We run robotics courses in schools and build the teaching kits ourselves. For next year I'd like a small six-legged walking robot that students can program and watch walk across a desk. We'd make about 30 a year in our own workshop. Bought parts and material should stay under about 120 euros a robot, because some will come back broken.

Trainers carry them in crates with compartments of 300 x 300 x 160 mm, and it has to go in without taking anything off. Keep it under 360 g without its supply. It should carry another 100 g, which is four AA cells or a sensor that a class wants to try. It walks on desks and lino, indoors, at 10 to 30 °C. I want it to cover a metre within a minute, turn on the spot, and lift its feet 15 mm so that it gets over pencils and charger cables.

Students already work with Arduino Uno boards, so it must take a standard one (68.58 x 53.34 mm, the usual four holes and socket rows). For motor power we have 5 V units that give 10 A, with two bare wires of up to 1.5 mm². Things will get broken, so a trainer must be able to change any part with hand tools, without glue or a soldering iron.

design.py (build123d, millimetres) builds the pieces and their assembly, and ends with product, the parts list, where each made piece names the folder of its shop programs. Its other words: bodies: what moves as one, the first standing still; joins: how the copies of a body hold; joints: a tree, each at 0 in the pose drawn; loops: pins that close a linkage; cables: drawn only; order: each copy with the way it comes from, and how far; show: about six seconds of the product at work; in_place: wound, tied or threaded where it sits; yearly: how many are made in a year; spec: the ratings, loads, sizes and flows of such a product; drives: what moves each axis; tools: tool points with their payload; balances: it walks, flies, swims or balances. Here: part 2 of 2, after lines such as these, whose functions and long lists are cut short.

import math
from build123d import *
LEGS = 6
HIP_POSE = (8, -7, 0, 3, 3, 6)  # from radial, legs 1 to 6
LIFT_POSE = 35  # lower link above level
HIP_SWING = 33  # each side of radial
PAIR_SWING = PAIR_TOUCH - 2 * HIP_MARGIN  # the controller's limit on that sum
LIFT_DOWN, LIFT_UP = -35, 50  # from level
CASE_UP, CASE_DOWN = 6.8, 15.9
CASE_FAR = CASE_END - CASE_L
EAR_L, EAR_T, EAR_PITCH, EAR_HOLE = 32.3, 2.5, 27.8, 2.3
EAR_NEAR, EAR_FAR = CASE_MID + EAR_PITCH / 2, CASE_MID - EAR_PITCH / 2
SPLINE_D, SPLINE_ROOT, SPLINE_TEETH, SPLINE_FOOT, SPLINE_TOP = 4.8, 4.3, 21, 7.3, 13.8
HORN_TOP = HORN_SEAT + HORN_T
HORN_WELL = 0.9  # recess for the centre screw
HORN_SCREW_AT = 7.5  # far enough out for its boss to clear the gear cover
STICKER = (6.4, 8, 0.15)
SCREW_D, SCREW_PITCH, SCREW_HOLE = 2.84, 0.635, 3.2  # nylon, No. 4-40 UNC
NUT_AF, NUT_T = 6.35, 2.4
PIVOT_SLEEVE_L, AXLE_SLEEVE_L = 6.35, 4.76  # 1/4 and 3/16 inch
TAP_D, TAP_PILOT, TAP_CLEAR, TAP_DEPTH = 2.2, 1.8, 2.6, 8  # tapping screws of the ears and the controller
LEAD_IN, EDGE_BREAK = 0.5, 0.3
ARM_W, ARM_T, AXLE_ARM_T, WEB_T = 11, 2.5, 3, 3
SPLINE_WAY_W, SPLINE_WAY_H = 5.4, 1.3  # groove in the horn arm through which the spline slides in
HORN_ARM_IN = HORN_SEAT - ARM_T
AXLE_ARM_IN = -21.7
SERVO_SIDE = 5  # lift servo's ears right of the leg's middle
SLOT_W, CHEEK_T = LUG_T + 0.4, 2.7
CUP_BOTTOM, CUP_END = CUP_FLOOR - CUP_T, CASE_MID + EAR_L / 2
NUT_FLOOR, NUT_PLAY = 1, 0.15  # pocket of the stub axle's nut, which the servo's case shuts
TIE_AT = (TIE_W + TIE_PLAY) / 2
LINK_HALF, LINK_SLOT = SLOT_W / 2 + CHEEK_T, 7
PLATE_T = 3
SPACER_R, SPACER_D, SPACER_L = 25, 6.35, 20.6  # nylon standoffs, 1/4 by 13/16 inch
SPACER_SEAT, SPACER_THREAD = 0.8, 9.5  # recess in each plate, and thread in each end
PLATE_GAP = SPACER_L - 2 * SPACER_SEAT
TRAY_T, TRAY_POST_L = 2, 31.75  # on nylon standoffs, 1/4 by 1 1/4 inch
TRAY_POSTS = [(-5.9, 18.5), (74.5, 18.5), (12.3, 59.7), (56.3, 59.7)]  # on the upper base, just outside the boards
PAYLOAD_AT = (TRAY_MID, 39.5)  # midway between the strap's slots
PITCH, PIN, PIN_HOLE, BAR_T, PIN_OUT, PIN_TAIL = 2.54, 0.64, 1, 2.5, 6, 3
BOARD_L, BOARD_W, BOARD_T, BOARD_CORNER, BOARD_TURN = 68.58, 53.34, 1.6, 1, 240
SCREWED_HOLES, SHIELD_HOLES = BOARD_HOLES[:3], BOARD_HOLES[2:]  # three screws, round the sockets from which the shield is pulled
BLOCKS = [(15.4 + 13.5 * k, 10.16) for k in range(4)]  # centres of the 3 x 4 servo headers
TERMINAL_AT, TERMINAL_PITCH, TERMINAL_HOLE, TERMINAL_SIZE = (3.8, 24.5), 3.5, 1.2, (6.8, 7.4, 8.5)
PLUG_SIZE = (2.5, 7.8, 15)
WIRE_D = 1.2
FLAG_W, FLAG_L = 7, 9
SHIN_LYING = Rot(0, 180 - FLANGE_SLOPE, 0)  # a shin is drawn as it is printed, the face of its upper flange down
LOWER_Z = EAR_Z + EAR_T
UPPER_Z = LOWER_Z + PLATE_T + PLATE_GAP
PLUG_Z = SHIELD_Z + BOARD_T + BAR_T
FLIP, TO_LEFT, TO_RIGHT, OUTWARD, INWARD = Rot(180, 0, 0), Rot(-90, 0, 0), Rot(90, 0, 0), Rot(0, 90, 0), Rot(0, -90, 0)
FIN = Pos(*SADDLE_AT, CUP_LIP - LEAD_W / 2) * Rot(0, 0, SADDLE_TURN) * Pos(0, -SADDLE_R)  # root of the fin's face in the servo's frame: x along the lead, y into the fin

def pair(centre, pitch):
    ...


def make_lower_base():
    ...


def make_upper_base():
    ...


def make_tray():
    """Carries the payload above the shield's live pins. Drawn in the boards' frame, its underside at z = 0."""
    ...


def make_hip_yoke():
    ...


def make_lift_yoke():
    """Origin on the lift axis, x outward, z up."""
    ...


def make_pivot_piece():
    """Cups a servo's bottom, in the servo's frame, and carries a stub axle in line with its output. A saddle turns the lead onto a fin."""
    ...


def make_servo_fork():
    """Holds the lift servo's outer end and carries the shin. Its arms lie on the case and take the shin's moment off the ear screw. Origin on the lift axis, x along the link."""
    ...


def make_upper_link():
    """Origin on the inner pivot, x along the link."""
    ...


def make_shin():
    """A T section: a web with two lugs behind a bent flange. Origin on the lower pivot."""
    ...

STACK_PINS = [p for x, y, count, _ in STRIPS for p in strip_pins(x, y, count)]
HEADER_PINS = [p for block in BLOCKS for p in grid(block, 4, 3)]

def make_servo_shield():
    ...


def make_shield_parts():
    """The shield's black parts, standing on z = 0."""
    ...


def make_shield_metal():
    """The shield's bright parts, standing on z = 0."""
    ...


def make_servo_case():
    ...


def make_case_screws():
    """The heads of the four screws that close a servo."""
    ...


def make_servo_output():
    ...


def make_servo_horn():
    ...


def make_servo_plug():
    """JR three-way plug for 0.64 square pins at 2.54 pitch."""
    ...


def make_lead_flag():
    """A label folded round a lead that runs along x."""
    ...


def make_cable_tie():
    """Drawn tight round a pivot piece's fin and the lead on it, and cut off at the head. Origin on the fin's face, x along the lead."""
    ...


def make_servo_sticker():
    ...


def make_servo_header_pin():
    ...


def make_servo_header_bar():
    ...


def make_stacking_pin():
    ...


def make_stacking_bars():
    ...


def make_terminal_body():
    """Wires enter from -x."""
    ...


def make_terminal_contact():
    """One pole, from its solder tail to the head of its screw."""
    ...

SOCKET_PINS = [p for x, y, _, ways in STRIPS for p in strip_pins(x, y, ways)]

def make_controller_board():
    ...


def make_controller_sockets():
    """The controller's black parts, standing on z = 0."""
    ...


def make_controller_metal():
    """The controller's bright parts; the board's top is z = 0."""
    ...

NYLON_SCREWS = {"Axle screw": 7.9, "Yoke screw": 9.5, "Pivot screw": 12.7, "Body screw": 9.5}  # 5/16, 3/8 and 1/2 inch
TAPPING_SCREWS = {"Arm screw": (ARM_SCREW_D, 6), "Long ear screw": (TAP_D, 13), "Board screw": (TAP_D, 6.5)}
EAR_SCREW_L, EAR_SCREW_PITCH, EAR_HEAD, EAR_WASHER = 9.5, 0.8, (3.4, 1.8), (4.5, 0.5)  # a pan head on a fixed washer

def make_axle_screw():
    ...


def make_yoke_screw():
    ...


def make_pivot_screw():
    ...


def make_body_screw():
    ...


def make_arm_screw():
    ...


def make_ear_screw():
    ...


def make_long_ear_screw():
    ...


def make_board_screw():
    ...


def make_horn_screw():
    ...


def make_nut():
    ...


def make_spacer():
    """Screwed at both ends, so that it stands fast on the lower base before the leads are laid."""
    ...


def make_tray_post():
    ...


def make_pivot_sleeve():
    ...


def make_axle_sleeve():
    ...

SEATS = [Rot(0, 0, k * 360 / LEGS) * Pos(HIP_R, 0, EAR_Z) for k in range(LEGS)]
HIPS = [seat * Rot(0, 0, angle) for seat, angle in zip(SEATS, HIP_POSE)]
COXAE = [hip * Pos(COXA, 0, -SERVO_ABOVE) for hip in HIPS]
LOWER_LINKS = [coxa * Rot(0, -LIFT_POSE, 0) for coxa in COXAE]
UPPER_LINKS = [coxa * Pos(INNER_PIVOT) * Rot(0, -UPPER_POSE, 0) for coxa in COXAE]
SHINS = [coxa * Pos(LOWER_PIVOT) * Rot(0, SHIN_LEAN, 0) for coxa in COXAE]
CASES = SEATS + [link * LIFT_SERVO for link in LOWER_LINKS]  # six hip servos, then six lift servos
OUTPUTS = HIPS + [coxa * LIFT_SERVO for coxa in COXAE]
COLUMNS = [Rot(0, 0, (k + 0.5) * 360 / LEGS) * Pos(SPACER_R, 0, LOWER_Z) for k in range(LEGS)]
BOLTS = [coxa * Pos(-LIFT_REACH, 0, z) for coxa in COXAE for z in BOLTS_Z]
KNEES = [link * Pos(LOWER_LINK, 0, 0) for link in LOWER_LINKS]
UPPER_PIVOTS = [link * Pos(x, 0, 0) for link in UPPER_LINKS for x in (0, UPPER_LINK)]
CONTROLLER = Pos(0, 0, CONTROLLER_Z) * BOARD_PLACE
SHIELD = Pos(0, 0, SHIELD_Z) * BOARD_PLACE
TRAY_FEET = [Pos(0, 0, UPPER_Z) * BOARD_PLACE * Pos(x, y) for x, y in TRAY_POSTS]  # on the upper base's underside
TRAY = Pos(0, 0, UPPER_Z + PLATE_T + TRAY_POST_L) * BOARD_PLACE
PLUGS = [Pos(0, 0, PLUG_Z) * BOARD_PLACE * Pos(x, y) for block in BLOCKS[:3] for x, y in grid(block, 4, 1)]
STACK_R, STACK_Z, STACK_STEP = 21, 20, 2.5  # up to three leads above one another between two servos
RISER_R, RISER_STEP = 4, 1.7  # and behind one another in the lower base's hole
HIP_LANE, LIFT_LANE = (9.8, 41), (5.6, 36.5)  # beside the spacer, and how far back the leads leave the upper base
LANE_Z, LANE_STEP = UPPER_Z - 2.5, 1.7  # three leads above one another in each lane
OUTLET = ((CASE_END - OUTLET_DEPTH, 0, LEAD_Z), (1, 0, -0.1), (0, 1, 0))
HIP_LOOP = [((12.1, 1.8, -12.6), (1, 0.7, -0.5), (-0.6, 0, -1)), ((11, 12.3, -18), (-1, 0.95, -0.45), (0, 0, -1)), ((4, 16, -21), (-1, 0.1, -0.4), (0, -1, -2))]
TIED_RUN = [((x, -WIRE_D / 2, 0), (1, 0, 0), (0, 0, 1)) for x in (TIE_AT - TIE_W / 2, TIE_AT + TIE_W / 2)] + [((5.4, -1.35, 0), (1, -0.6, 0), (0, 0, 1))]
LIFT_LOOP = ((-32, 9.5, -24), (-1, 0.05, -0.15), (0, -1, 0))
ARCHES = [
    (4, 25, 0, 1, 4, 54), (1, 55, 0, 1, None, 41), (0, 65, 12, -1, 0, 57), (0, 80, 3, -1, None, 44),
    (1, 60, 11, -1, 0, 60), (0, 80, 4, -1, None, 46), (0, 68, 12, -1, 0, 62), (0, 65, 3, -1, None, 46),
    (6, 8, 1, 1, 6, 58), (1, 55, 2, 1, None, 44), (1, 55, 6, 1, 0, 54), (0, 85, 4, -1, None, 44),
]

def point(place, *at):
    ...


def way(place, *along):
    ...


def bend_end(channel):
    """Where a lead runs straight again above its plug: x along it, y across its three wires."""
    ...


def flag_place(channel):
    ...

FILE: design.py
def lead_route(leg, lift):
    """Stations of one flat lead: body, point, heading, the way across its wires, and their pitch."""
    side = 1 if lift or leg % 2 == 0 else -1  # it leaves to the left or to the right
    gap = Rot(0, 0, (leg + side / 2) * 360 / LEGS)
    slot = 0 if lift else 1 + leg % 2
    turn = (leg + 1) % LEGS
    channel = 2 * turn + lift
    lane, edge = LIFT_LANE if lift else HIP_LANE
    lane, layer = math.copysign(lane, turn - LEGS / 2), min(turn, LEGS - 1 - turn)
    _, lean, run, _, crown, bulge = ARCHES[channel]
    case, plug, bend, board = CASES[leg + LEGS * lift], PLUGS[channel], bend_end(channel), Rot(0, 0, BOARD_TURN)
    past_flag = Pos(point(bend, run + FLAG_W, 0, 0)) * board
    if lift:
        link = f"lower link {leg + 1}"
        stations = [(link, case, *OUTLET), *[(link, case * FIN, *station) for station in TIED_RUN], (f"coxa {leg + 1}", COXAE[leg], *LIFT_LOOP)]
    else:
        stations = [("body", case, *OUTLET)]
        stations += [("body", case, (x, side * y, z), (hx, side * hy, hz), (side * ax, ay, side * az)) for (x, y, z), (hx, hy, hz), (ax, ay, az) in HIP_LOOP]
    stations += [
        ("body", gap, (STACK_R, 0, STACK_Z + STACK_STEP * slot), (-1, 0, 1), (0, -1, 0)),
        ("body", gap, (RISER_R + RISER_STEP * slot, 0, LOWER_Z + 1), (-0.3, 0, 1), (0, -1, 0)),
    ]
    hand = math.copysign(1, way(gap, 0, -1, 0).dot(way(board, 1, 0, 0)))
    height = LANE_Z - LANE_STEP * layer
    if lift:
        stations += [
            ("body", board, (lane, -20, height - 5), (0, -1, 0.25), (hand, 0, 0)),
            ("body", board, (lane, -edge - layer, height), (0, -1, 0.8), (hand, 0, 0)),
            ("body", board, (point(board.inverse() * plug, 0, 0, 0).X, -bulge, PLUG_Z + PLUG_SIZE[2]), (0, 0, 1), (hand, -1, 0)),
        ]
    else:
        stations += [
            ("body", board, (lane, -20, height - 2), (0, -1, 0.2), (hand, 0, 0)),
            ("body", board, (lane, -edge - layer, height), (0, -1, 0.5), (hand, 0, 0)),
            ("body", board, (1.2 * lane, -bulge, UPPER_Z + 22), (0, 0, 1), (hand, 0, 0)),
            ("body", past_flag, (0, -9 - crown, crown), (0, 1, 0.5 if lean > 55 else 0.15), (0.6 * hand, -0.3, 1)),
        ]
    stations += [("body", bend, (x, 0, 0), (-1, 0, 0), (0, 1, 0)) for x in (run + FLAG_W, 0)]
    route = [(body, point(place, *at), way(place, *heading), way(place, *across), WIRE_D) for body, place, at, heading, across in stations]
    return route + [("body", point(plug, 0, 0, PLUG_SIZE[2] - 1), way(plug, 0, 0, -1), way(plug, 0, 1, 0), PITCH)]


if __name__ == "__main__":
    spacer, hip_yoke, lift_yoke, pivot_piece = make_spacer(), make_hip_yoke(), make_lift_yoke(), make_pivot_piece()
    servo_fork, upper_link, shin = make_servo_fork(), make_upper_link(), make_shin()
    servo_case, servo_output, servo_horn, servo_plug = make_servo_case(), make_servo_output(), make_servo_horn(), make_servo_plug()
    header_bar, header_pin, stacking_pin, terminal_contact = make_servo_header_bar(), make_servo_header_pin(), make_stacking_pin(), make_terminal_contact()
    lead_flag, cable_tie, servo_sticker, case_screws = make_lead_flag(), make_cable_tie(), make_servo_sticker(), make_case_screws()
    axle_sleeve, pivot_sleeve = make_axle_sleeve(), make_pivot_sleeve()
    tray_post = make_tray_post()
    axle_screw, yoke_screw, pivot_screw, body_screw, nut = make_axle_screw(), make_yoke_screw(), make_pivot_screw(), make_body_screw(), make_nut()
    arm_screw, long_ear_screw, ear_screw, board_screw, horn_screw = make_arm_screw(), make_long_ear_screw(), make_ear_screw(), make_board_screw(), make_horn_screw()
    assembly = Compound(children=[
        Pos(0, 0, LOWER_Z) * make_lower_base(),  # Lower base-1
        Pos(0, 0, UPPER_Z) * make_upper_base(),  # Upper base-1
        *[at * Pos(0, 0, PLATE_T - SPACER_SEAT) * spacer for at in COLUMNS],  # Spacer
        *[at * hip_yoke for at in HIPS],  # Hip yoke
        *[at * lift_yoke for at in COXAE],  # Lift yoke
        *[at * servo_fork for at in LOWER_LINKS],  # Servo fork
        *[at * upper_link for at in UPPER_LINKS],  # Upper link
        *[at * SHIN_LYING.inverse() * shin for at in SHINS],  # Shin
        *[at * pivot_piece for at in CASES],  # Pivot piece
        *[at * servo_case for at in CASES],  # Servo case
        *[at * case_screws for at in CASES],  # Case screws
        *[at * servo_output for at in OUTPUTS],  # Servo output
        *[at * servo_horn for at in OUTPUTS],  # Servo horn
        *[at * Pos(CASE_FAR + 0.6 + STICKER[0] / 2, 0, CASE_UP) * servo_sticker for at in CASES],  # Servo sticker
        *[at * Pos(0, 0, HORN_TOP - HORN_WELL) * horn_screw for at in OUTPUTS],  # Horn screw
        *[at * Pos(HORN_SCREW_AT, 0, HORN_TOP) * arm_screw for at in OUTPUTS],  # Arm screw
        *[at * Pos(0, 0, CUP_BOTTOM) * FLIP * axle_sleeve for at in CASES],  # Axle sleeve
        *[at * Pos(0, 0, CUP_BOTTOM - AXLE_SLEEVE_L) * FLIP * axle_screw for at in CASES],  # Axle screw
        *[at * Pos(EAR_NEAR, 0, EAR_T + PLATE_T) * long_ear_screw for at in SEATS],  # Long ear screw
        *[at * Pos(EAR_FAR, 0, 0) * FLIP * ear_screw for at in SEATS],  # Ear screw
        *[at * Pos(x, 0, EAR_T) * ear_screw for at in CASES[LEGS:] for x in (EAR_NEAR, EAR_FAR)],  # Ear screw
        *[at * INWARD * Pos(0, 0, WEB_T) * yoke_screw for at in BOLTS],  # Yoke screw
        *[at * TO_LEFT * Pos(0, 0, PIVOT_SLEEVE_L - SLOT_W / 2) * pivot_screw for at in KNEES + UPPER_PIVOTS],  # Pivot screw
        *[at * TO_LEFT * Pos(0, 0, -SLOT_W / 2) * pivot_sleeve for at in KNEES + UPPER_PIVOTS],  # Pivot sleeve
        *[at * FLIP * body_screw for at in COLUMNS],  # Body screw
        *[at * Pos(0, 0, PLATE_GAP + 2 * PLATE_T) * body_screw for at in COLUMNS],  # Body screw
        *[at * FLIP * body_screw for at in TRAY_FEET],  # Body screw
        *[at * Pos(0, 0, PLATE_T + TRAY_POST_L + TRAY_T) * body_screw for at in TRAY_FEET],  # Body screw
        *[at * Pos(0, 0, PLATE_T) * tray_post for at in TRAY_FEET],  # Tray post
        TRAY * make_tray(),  # Tray-1
        *[at * Pos(0, 0, CUP_BOTTOM + NUT_FLOOR) * nut for at in CASES],  # Nut
        *[at * OUTWARD * Pos(0, 0, WEB_T) * Rot(0, 0, 30) * nut for at in BOLTS],  # Nut
        *[at * TO_RIGHT * Pos(0, 0, SERVO_SIDE) * Rot(0, 0, 30) * nut for at in KNEES],  # Nut
        *[at * TO_RIGHT * Pos(0, 0, LINK_HALF) * Rot(0, 0, 30) * nut for at in UPPER_PIVOTS],  # Nut
        CONTROLLER * make_controller_board(),  # Controller board-1
        CONTROLLER * Pos(0, 0, BOARD_T) * make_controller_sockets(),  # Controller sockets-1
        CONTROLLER * Pos(0, 0, BOARD_T) * make_controller_metal(),  # Controller metal-1
        *[CONTROLLER * Pos(x, y, BOARD_T) * board_screw for x, y in SCREWED_HOLES],  # Board screw
        SHIELD * make_servo_shield(),  # Servo shield-1
        SHIELD * Pos(0, 0, BOARD_T) * make_shield_parts(),  # Shield parts-1
        SHIELD * Pos(0, 0, BOARD_T) * make_shield_metal(),  # Shield metal-1
        SHIELD * make_stacking_bars(),  # Stacking bars-1
        *[SHIELD * Pos(x, y) * stacking_pin for x, y in STACK_PINS],  # Stacking pin
        *[SHIELD * Pos(x, y, BOARD_T) * header_bar for x, y in BLOCKS],  # Servo header bar
        *[SHIELD * Pos(x, y, BOARD_T) * header_pin for x, y in HEADER_PINS],  # Servo header pin
        SHIELD * Pos(*TERMINAL_AT, BOARD_T) * make_terminal_body(),  # Terminal body-1
        *[SHIELD * Pos(x, y, BOARD_T) * terminal_contact for x, y in pair(TERMINAL_AT, TERMINAL_PITCH)],  # Terminal contact
        *[at * servo_plug for at in PLUGS],  # Servo plug
        *[at * FIN * Pos(TIE_AT, 0) * cable_tie for at in CASES[LEGS:]],  # Cable tie
        *[flag_place(channel) * lead_flag for channel in range(2 * LEGS)],  # Lead flag
    ])


# The product


def numbers(vector):
    return [round(v, 4) for v in vector]


def copies(name, first, count=1):
    return [f"{name}-{first + k}" for k in range(count)]


AXLE_NUT, YOKE_NUT, KNEE_NUT, UPPER_NUT = 1, 1 + 2 * LEGS, 1 + 4 * LEGS, 1 + 5 * LEGS  # the first nut of each kind
STACKING_SET, HEADER_SET, TERMINAL_SET = copies("Stacking pin", 1, len(STACK_PINS)), copies("Servo header pin", 1, len(HEADER_PINS)), copies("Terminal contact", 1, 2)
BLOCK_PINS = len(HEADER_PINS) // len(BLOCKS)


def of_servo(n, *names):
    return [f"{name}-{n}" for name in names]


def on_output(n):
    """What turns with the output of servo n."""
    return of_servo(n, "Servo output", "Servo horn", "Horn screw", "Arm screw")


def leg_bodies(k):
    n, lift = k + 1, k + 1 + LEGS
    return {
        f"coxa {n}": [f"Hip yoke-{n}", f"Lift yoke-{n}", *copies("Yoke screw", 1 + 2 * k, 2), *copies("Nut", YOKE_NUT + 2 * k, 2), *on_output(n), *on_output(lift)],
        f"lower link {n}": [
            *of_servo(lift, "Servo case", "Case screws", "Servo sticker", "Pivot piece", "Axle sleeve", "Axle screw"), *copies("Nut", AXLE_NUT + lift - 1),
            f"Cable tie-{n}", f"Servo fork-{n}", *copies("Ear screw", LEGS + 1 + 2 * k, 2), f"Pivot screw-{n}", f"Pivot sleeve-{n}", *copies("Nut", KNEE_NUT + k),
        ],
        f"upper link {n}": [f"Upper link-{n}", *copies("Pivot screw", LEGS + 1 + 2 * k, 2), *copies("Pivot sleeve", LEGS + 1 + 2 * k, 2), *copies("Nut", UPPER_NUT + 2 * k, 2)],
        f"shin {n}": [f"Shin-{n}"],
    }


def leg_joints(k):
    n, across = k + 1, numbers(way(COXAE[k], 0, -1, 0))

    def hinge(name, on, moves, place, axis):
        return {"name": f"{name} {n}", "type": "hinge", "on": on, "moves": f"{moves} {n}", "at": numbers(place.position), "axis": axis}

    return [
        hinge("hip", "body", "coxa", HIPS[k], [0, 0, 1]) | {"range": [-HIP_SWING - HIP_POSE[k], HIP_SWING - HIP_POSE[k]]},
        hinge("lift", f"coxa {n}", "lower link", COXAE[k], across) | {"range": [LIFT_DOWN - LIFT_POSE, LIFT_UP - LIFT_POSE]},
        hinge("knee", f"lower link {n}", "shin", SHINS[k], across),
        hinge("rocker", f"coxa {n}", "upper link", UPPER_LINKS[k], across),
    ]


def put(names, place, along, travel=20):
    return {"put": names, "from": numbers(way(place, *along)), "travel": travel}


def put_by(names, place, *moves):
    return {"put": names, "path": [numbers(point(place, *move) - place.position) for move in moves]}


def servo_unit(n):
    return of_servo(n, "Servo case", "Case screws", "Servo output")


def cup_servo(n):
    """The nut is dropped into the pivot piece; that takes the lead through the open side of its window, and slides along it onto servo n."""
    at = CASES[n - 1]
    cup_steps = [{"put": [f"Pivot piece-{n}"]}, put(copies("Nut", AXLE_NUT + n - 1), at, (0, 0, 1))]
    return [{"group": f"cup {n}", "steps": cup_steps}, put_by([f"@cup {n}"], at, (0, 0, -EDGE_BREAK), (20, 0, 0))]


def close_joint(n):
    """The stub axle's sleeve and screw from one side of servo n, the horn and its two screws from the other.

    Centring: the servo is held at 1500 microseconds by the controller on the bench, and the yoke at its zero, a hip by the 2 mm pin
    and a lift with its link in line with the yoke. The horn goes on the nearest of the 21 teeth, 8.6 degrees off at most. The pin
    is drawn, and the yoke turned to the horn for the arm screw.
    """
    at = OUTPUTS[n - 1]
    return [
        put([f"Axle sleeve-{n}"], at, (0, 0, -1)),
        put([f"Axle screw-{n}"], at, (0, 0, -1)),
        put([f"Servo horn-{n}"], at, (0, 0, 1)),
        put([f"Horn screw-{n}", f"Arm screw-{n}"], at, (0, 0, 1)),
    ]


# A yoke passes over its servo this far off, with equal room at the spline and under the pivot piece, then settles on the spline
SPLINE_SHIFT = (SPLINE_TOP - HORN_ARM_IN - SPLINE_WAY_H + CUP_BOTTOM - AXLE_ARM_IN) / 2


def leg_order(k):
    n, lift, coxa, link = k + 1, k + 1 + LEGS, COXAE[k], LOWER_LINKS[k]
    link_steps = [
        {"put": servo_unit(lift)},
        put([f"Servo sticker-{lift}"], link, (0, -1, 0)),
        *cup_servo(lift),
        put([f"Servo fork-{n}"], link, (1, 0, 0)),
        put(copies("Ear screw", LEGS + 1 + 2 * k, 2), link, (0, -1, 0)),
        {"put": [f"Cable tie-{n}"], "in_place": "tied"},
        put([f"Shin-{n}"], link, (1, 0, 0)),
        put([f"Pivot sleeve-{n}"], link, (0, 1, 0)),
        put([f"Pivot screw-{n}"], link, (0, 1, 0)),
        put(copies("Nut", KNEE_NUT + k), link, (0, -1, 0)),
    ]
    leg_steps = [
        {"put": [f"Lift yoke-{n}"]},
        put([f"Hip yoke-{n}"], coxa, (-1, 0, 0)),
        put(copies("Yoke screw", 1 + 2 * k, 2), coxa, (-1, 0, 0), 30),
        put(copies("Nut", YOKE_NUT + 2 * k, 2), coxa, (1, 0, 0), 30),
        put_by([f"@link {n}"], coxa, (0, SPLINE_SHIFT, 0), (40, 0, 0)),
        *close_joint(lift),
        put([f"Upper link-{n}"], UPPER_LINKS[k], (0, 0, 1)),
        put(copies("Pivot sleeve", LEGS + 1 + 2 * k, 2), coxa, (0, 1, 0)),
        put(copies("Pivot screw", LEGS + 1 + 2 * k, 2), coxa, (0, 1, 0)),
        put(copies("Nut", UPPER_NUT + 2 * k, 2), coxa, (0, -1, 0)),
    ]
    return [
        {"group": f"link {n}", "steps": link_steps},
        {"group": f"leg {n}", "steps": leg_steps},
        put_by([f"@leg {n}"], coxa, (0, 0, SPLINE_SHIFT), (40, 0, 0)),
        *close_joint(n),
    ]


def above(names, travel=20):
    return {"put": names, "from": [0, 0, 1], "travel": travel}


def below(names, travel=20):
    return {"put": names, "from": [0, 0, -1], "travel": travel}


# Gait. The robot rises until its links are level, and from there a step lifts a foot over 20 mm.
# A middle leg swings twice as far as the two corner legs of its tripod, so that their turning moments cancel.
STANCE = 0  # lower links above level
CORNER_SWING = PAIR_SWING / 3
STRIDES = [math.copysign(CORNER_SWING if k % 3 else 2 * CORNER_SWING, SEATS[k].position.X) for k in range(LEGS)]  # toward -y
TWISTS = [PAIR_SWING / 2] * LEGS  # on the spot


def tripods(swings, phase, raised, seconds):
    """Legs 1, 3 and 5 at this share of their swings and legs 2, 4 and 6 opposite; the raised tripod (0, 1 or None) is in the air."""
    move = {}
    for k in range(LEGS):
        move[f"hip {k + 1}"] = (-phase if k % 2 else phase) * swings[k] - HIP_POSE[k]
        move[f"lift {k + 1}"] = (LIFT_UP if k % 2 == raised else STANCE) - LIFT_POSE
    return {"move": move, "seconds": seconds}


def steps(swings, *phases):
    """The tripods take turns: one is lifted, then all hips swing, then it is set down."""
    return [
        pose
        for k, (start, end) in enumerate(zip(phases, phases[1:]))
        for pose in (tripods(swings, start, k % 2, 0.18), tripods(swings, end, k % 2, 0.14 + 0.08 * abs(end - start)), tripods(swings, end, None, 0.18))
    ]


RISE = tripods(STRIDES, 0, None, 0.5)
SIT = {"move": dict.fromkeys(RISE["move"], 0), "seconds": 0.5}

SERVO = "hobby servo SG90, micro 9 g, plastic gears, 4.8 to 6 V, 0.18 N m, 0.7 A at stall, 250 mm lead"
ARDUINO = "Arduino Uno controller, ATmega328P, 5 V 50 mA"
DRIVER = "Adafruit 1411 16-channel servo shield, PCA9685, servo rail 5 to 6 V, logic 5 V"
SERVO_HEADER = "pin header 3x4, 2.54 mm pitch, straight, 3 A"
STACKING = "shield header set 1x10, 1x8, 1x8 and 1x6, 2.54 mm pitch, 3 A"
TERMINAL = "terminal block, 2 poles, pcb 3.5 mm, 1.5 mm2, 10 A"
BLACK, TAN, WHITE, BLUE = "#1c1c1f plastic", "#c9a866 plastic", "#ecebe6 plastic", "#1238b4 plastic"
PRINTS = {"Lower base": TAN, "Upper base": TAN, "Tray": TAN, "Hip yoke": BLACK, "Lift yoke": BLACK, "Pivot piece": BLACK, "Servo fork": BLACK, "Upper link": BLACK, "Shin": BLACK}
WIRE_COLOURS = {-1: "#5c2a1e plastic", 0: "#c4261d plastic", 1: "#f29a1f plastic"}  # ground, supply, signal

product = {
    "name": "12-servo hexapod",
    "yearly": 30,
    "pieces": {
        **{name: {"folder": name.lower().replace(" ", "_"), "material": "PLA", "finish": finish} for name, finish in PRINTS.items()},
        "Servo case": {"bought": SERVO, "material": "PC", "finish": BLUE, "grams": 8.5},
        "Case screws": {"bought": SERVO, "material": "cold-heading steel C10C", "finish": "nickel", "grams": 0.04},  # their heads only
        "Servo output": {"bought": SERVO, "material": "acetal (POM)", "finish": WHITE, "grams": 0.5, "threads": [{"male": False, "d": 2, "pitch": 0.4, "from": [0, 0, SPLINE_TOP], "to": [0, 0, SPLINE_TOP - 5.5]}]},
        "Servo horn": {"bought": "single-arm horn for a 21-tooth 4.8 mm spline", "material": "PA6", "finish": WHITE, "grams": 0.25},
        "Servo plug": {"bought": "JR plug, 3 ways, 2.54 mm pitch, 3 A, crimped on a 26 AWG flat lead", "material": "PA6", "finish": "black plastic", "grams": 1.5},
        "Servo sticker": {"bought": "adhesive paper label 6.4 x 8", "material": "card", "finish": "white paint", "grams": 0.01},
        "Lead flag": {"bought": "adhesive paper cable flag, 7 wide", "material": "card", "finish": "white paint", "grams": 0.02},
        "Cable tie": {"bought": "nylon cable tie 2.5 x 100", "material": "PA6", "finish": "black plastic", "grams": 0.1},
        # Two bought boards, each drawn as its laminate, its black parts and its metal
        "Servo shield": {"bought": DRIVER, "material": "FR4", "finish": "#1b4a80 paint", "grams": 11},
        "Shield parts": {"bought": DRIVER, "material": "PBT-GF30", "finish": "black plastic", "grams": 0.5},
        "Shield metal": {"bought": DRIVER, "material": "brass C260", "finish": "tin", "grams": 0.5},
        "Controller board": {"bought": ARDUINO, "material": "FR4", "finish": "#1f6a9c paint", "grams": 12},
        "Controller sockets": {"bought": ARDUINO, "material": "PBT-GF30", "finish": "black plastic", "grams": 8},
        "Controller metal": {"bought": ARDUINO, "material": "brass C260", "finish": "nickel", "grams": 5},
        "Stacking bars": {"bought": STACKING, "material": "PBT-GF30", "finish": "black plastic", "grams": 0.6},
        "Stacking pin": {"bought": STACKING, "material": "brass C260", "finish": "tin", "grams": 0.04},
        "Servo header bar": {"bought": SERVO_HEADER, "material": "PBT-GF30", "finish": "black plastic", "grams": 0.25},
        "Servo header pin": {"bought": SERVO_HEADER, "material": "brass C260", "finish": "gold", "grams": 0.04},
        "Terminal body": {"bought": TERMINAL, "material": "PA6", "finish": "#2a8fe6 plastic", "grams": 0.9},
        "Terminal contact": {"bought": TERMINAL, "material": "brass C260", "finish": "nickel", "grams": 0.09},
        **{
            name: {"bought": f"nylon slotted binding head screw No. 4-40, {length} mm long", "material": "PA6", "finish": WHITE, "grams": round(0.05 + 0.007 * length, 2), "threads": [{"male": True, "d": SCREW_D, "pitch": SCREW_PITCH, "from": [0, 0, 0], "to": [0, 0, -length]}]}
            for name, length in NYLON_SCREWS.items()
        },
        "Nut": {"bought": "nylon hexagon nut No. 4-40", "material": "PA6", "finish": WHITE, "grams": 0.07, "threads": [{"male": False, "d": SCREW_D, "pitch": SCREW_PITCH, "from": [0, 0, 0], "to": [0, 0, NUT_T]}]},
        "Spacer": {
            "bought": "round nylon standoff, female No. 4-40 at both ends, 1/4 x 13/16 inch", "material": "PA6", "finish": WHITE, "grams": 0.6,
            "threads": [{"male": False, "d": SCREW_D, "pitch": SCREW_PITCH, "from": [0, 0, start], "to": [0, 0, end]} for start, end in ((0, SPACER_THREAD), (SPACER_L, SPACER_L - SPACER_THREAD))],
        },
        "Tray post": {
            "bought": "round nylon standoff, female No. 4-40 at both ends, 1/4 x 1 1/4 inch", "material": "PA6", "finish": WHITE, "grams": 0.9,
            "threads": [{"male": False, "d": SCREW_D, "pitch": SCREW_PITCH, "from": [0, 0, start], "to": [0, 0, end]} for start, end in ((0, SPACER_THREAD), (TRAY_POST_L, TRAY_POST_L - SPACER_THREAD))],
        },
        "Pivot sleeve": {"bought": "plain nylon sleeve for a No. 4 screw, 3/16 x 1/4 inch", "material": "PA6", "finish": WHITE, "grams": 0.08},
        "Axle sleeve": {"bought": "plain nylon sleeve for a No. 4 screw, 3/16 x 3/16 inch", "material": "PA6", "finish": WHITE, "grams": 0.06},
        **{name: {"bought": f"TAPPING {d}x{length}", "finish": "nickel"} for name, (d, length) in TAPPING_SCREWS.items()},
        "Ear screw": {
            "bought": f"cross-recessed washer head tapping screw {TAP_D} x {EAR_SCREW_L}", "material": "cold-heading steel C10C", "finish": "nickel", "grams": 0.3,
            "threads": [{"male": True, "d": TAP_D, "pitch": -EAR_SCREW_PITCH, "from": [0, 0, 0], "to": [0, 0, -EAR_SCREW_L]}],
        },
        "Horn screw": {"bought": "ISO7045 M2x5", "finish": "nickel"},
    },
    "bodies": {"body": ["Lower base-1"], **{name: members for k in range(LEGS) for name, members in leg_bodies(k).items()}},
    "joins": [
        *[[f"Servo sticker-{n}", f"Servo case-{n}", "glue"] for n in range(1, 2 * LEGS + 1)],
        *[[f"Cable tie-{n}", f"Pivot piece-{LEGS + n}", "tie"] for n in range(1, LEGS + 1)],
        *[[pin, "Servo shield-1", "solder"] for pin in STACKING_SET + HEADER_SET + TERMINAL_SET],
        *[[pin, "Stacking bars-1", "press"] for pin in STACKING_SET],
        *[[pin, "Terminal body-1", "press"] for pin in TERMINAL_SET],
        *[[pin, f"Servo header bar-{k // BLOCK_PINS + 1}", "press"] for k, pin in enumerate(HEADER_SET)],
        *[[pin, "Controller sockets-1", "press"] for pin, at in zip(STACKING_SET, STACK_PINS) if at in SOCKET_PINS],
        *[[f"Servo plug-{k + 1}", pin, "press"] for k in range(len(PLUGS)) for pin in copies("Servo header pin", 1 + 3 * k, 3)],
    ],
    "joints": [joint for k in range(LEGS) for joint in leg_joints(k)],
    "loops": [{"between": [f"upper link {k + 1}", f"shin {k + 1}"], "at": numbers(UPPER_PIVOTS[2 * k + 1].position), "axis": numbers(way(COXAE[k], 0, -1, 0))} for k in range(LEGS)],
    "drives": [
        {"joint": f"{name} {k + 1}", "by": [f"Servo case-{first + k}", f"Servo output-{first + k}"], "rated": 0.06, "peak": 0.18, "speed": 500, "brake": False}
        for name, first in (("hip", 1), ("lift", LEGS + 1))
        for k in range(LEGS)
    ],
    "tools": [{"on": "Tray-1", "at": numbers(point(TRAY, *PAYLOAD_AT, TRAY_T)), "payload_kg": 0.1}],
    "balances": True,
    # The product ends at the shield's terminal and the controller's sockets. The two rails share only their ground.
    # Servo rail: 5 to 6 V from an outside 10 A unit on the terminal; about 3 A walking, 6 A at most at work, 8.4 A for the moment when all servos start.
    # Like any shield of its kind this one has no fuse or switch: the workshop fits the unit's lead with a 5 A blade fuse, and a 10 A switch, which cuts all drives.
    # Logic rail: 5 V 60 mA from the controller's own USB socket, or from its regulator with 7 to 12 V on its jack. It feeds the PCA9685, which the
    # controller reaches by I2C (A4, A5), through the stacking pins.
    # Each servo (0.7 A at stall, with its own driver and potentiometer) has one three-wire 26 AWG lead to its channel, hip then lift:
    # leg 6 on 0 and 1, leg 1 on 2 and 3, leg 2 on 4 and 5, leg 3 on 6 and 7, leg 4 on 8 and 9, leg 5 on 10 and 11.
    # The routes take 225 to 240 of each lead's 250, and a lift lead 244 at the far ends of both ranges; the rest lies loose between the plates and is left out
    "cables": [
        {"d": WIRE_D, "finish": colour, "through": [[body, numbers(at + across * (wire * pitch)), numbers(heading)] for body, at, heading, across, pitch in lead_route(k, lift)]}
        for k in range(LEGS)
        for lift in (0, 1)
        for wire, colour in WIRE_COLOURS.items()
    ],
    "order": [
        {"put": ["Lower base-1"]},
        above(copies("Spacer", 1, LEGS)),
        below(copies("Body screw", 1, LEGS)),
        *[below(servo_unit(n)) for n in range(1, LEGS + 1)],
        above(copies("Servo sticker", 1, LEGS)),
        below(copies("Ear screw", 1, LEGS), 30),
        *[step for n in range(1, LEGS + 1) for step in cup_servo(n)],
        above(copies("Long ear screw", 1, LEGS)),
        *[step for k in range(LEGS) for step in leg_order(k)],
        {"group": "top", "steps": [
            {"put": ["Upper base-1"]},
            above(copies("Tray post", 1, len(TRAY_POSTS))),
            below(copies("Body screw", 1 + 2 * LEGS, len(TRAY_POSTS))),
        ]},
        above(["@top"]),  # the leads are first drawn up through the lower base and laid out at the back
        above(copies("Body screw", 1 + LEGS, LEGS)),
        above(["Controller board-1", "Controller sockets-1", "Controller metal-1"]),
        above(copies("Board screw", 1, len(SCREWED_HOLES))),
        {"group": "shield", "steps": [
            {"put": ["Servo shield-1", "Shield parts-1", "Shield metal-1"]},
            below(["Stacking bars-1", *STACKING_SET]),
            *[above([f"Servo header bar-{k + 1}", *copies("Servo header pin", 1 + BLOCK_PINS * k, BLOCK_PINS)]) for k in range(len(BLOCKS))],
            above(["Terminal body-1", *TERMINAL_SET]),
        ]},
        above(["@shield"]),
        above(["Tray-1"]),
        above(copies("Body screw", 1 + 2 * LEGS + len(TRAY_POSTS), len(TRAY_POSTS))),
        *[above([name]) for name in copies("Servo plug", 1, len(PLUGS))],
        {"put": copies("Lead flag", 1, len(PLUGS)), "in_place": "wound"},  # folded round the lead
        # Trimming, with the feet in the air and before the first step: each channel's centre is moved, by 100 microseconds at most and in steps of
        # 0.44 degrees, until the zero pin slips in at a hip, or the link lies level at a lift. The controller stores the twelve trims,
        # and counts the ranges, PAIR_SWING and the gait from them.
    ],
    "show": [RISE, *steps(STRIDES, 0, -1, 1, -1, 1, 0), *steps(TWISTS, 0, 1, -1, 0), SIT],
    "spec": {"grams": 320, "volts": 5},
}
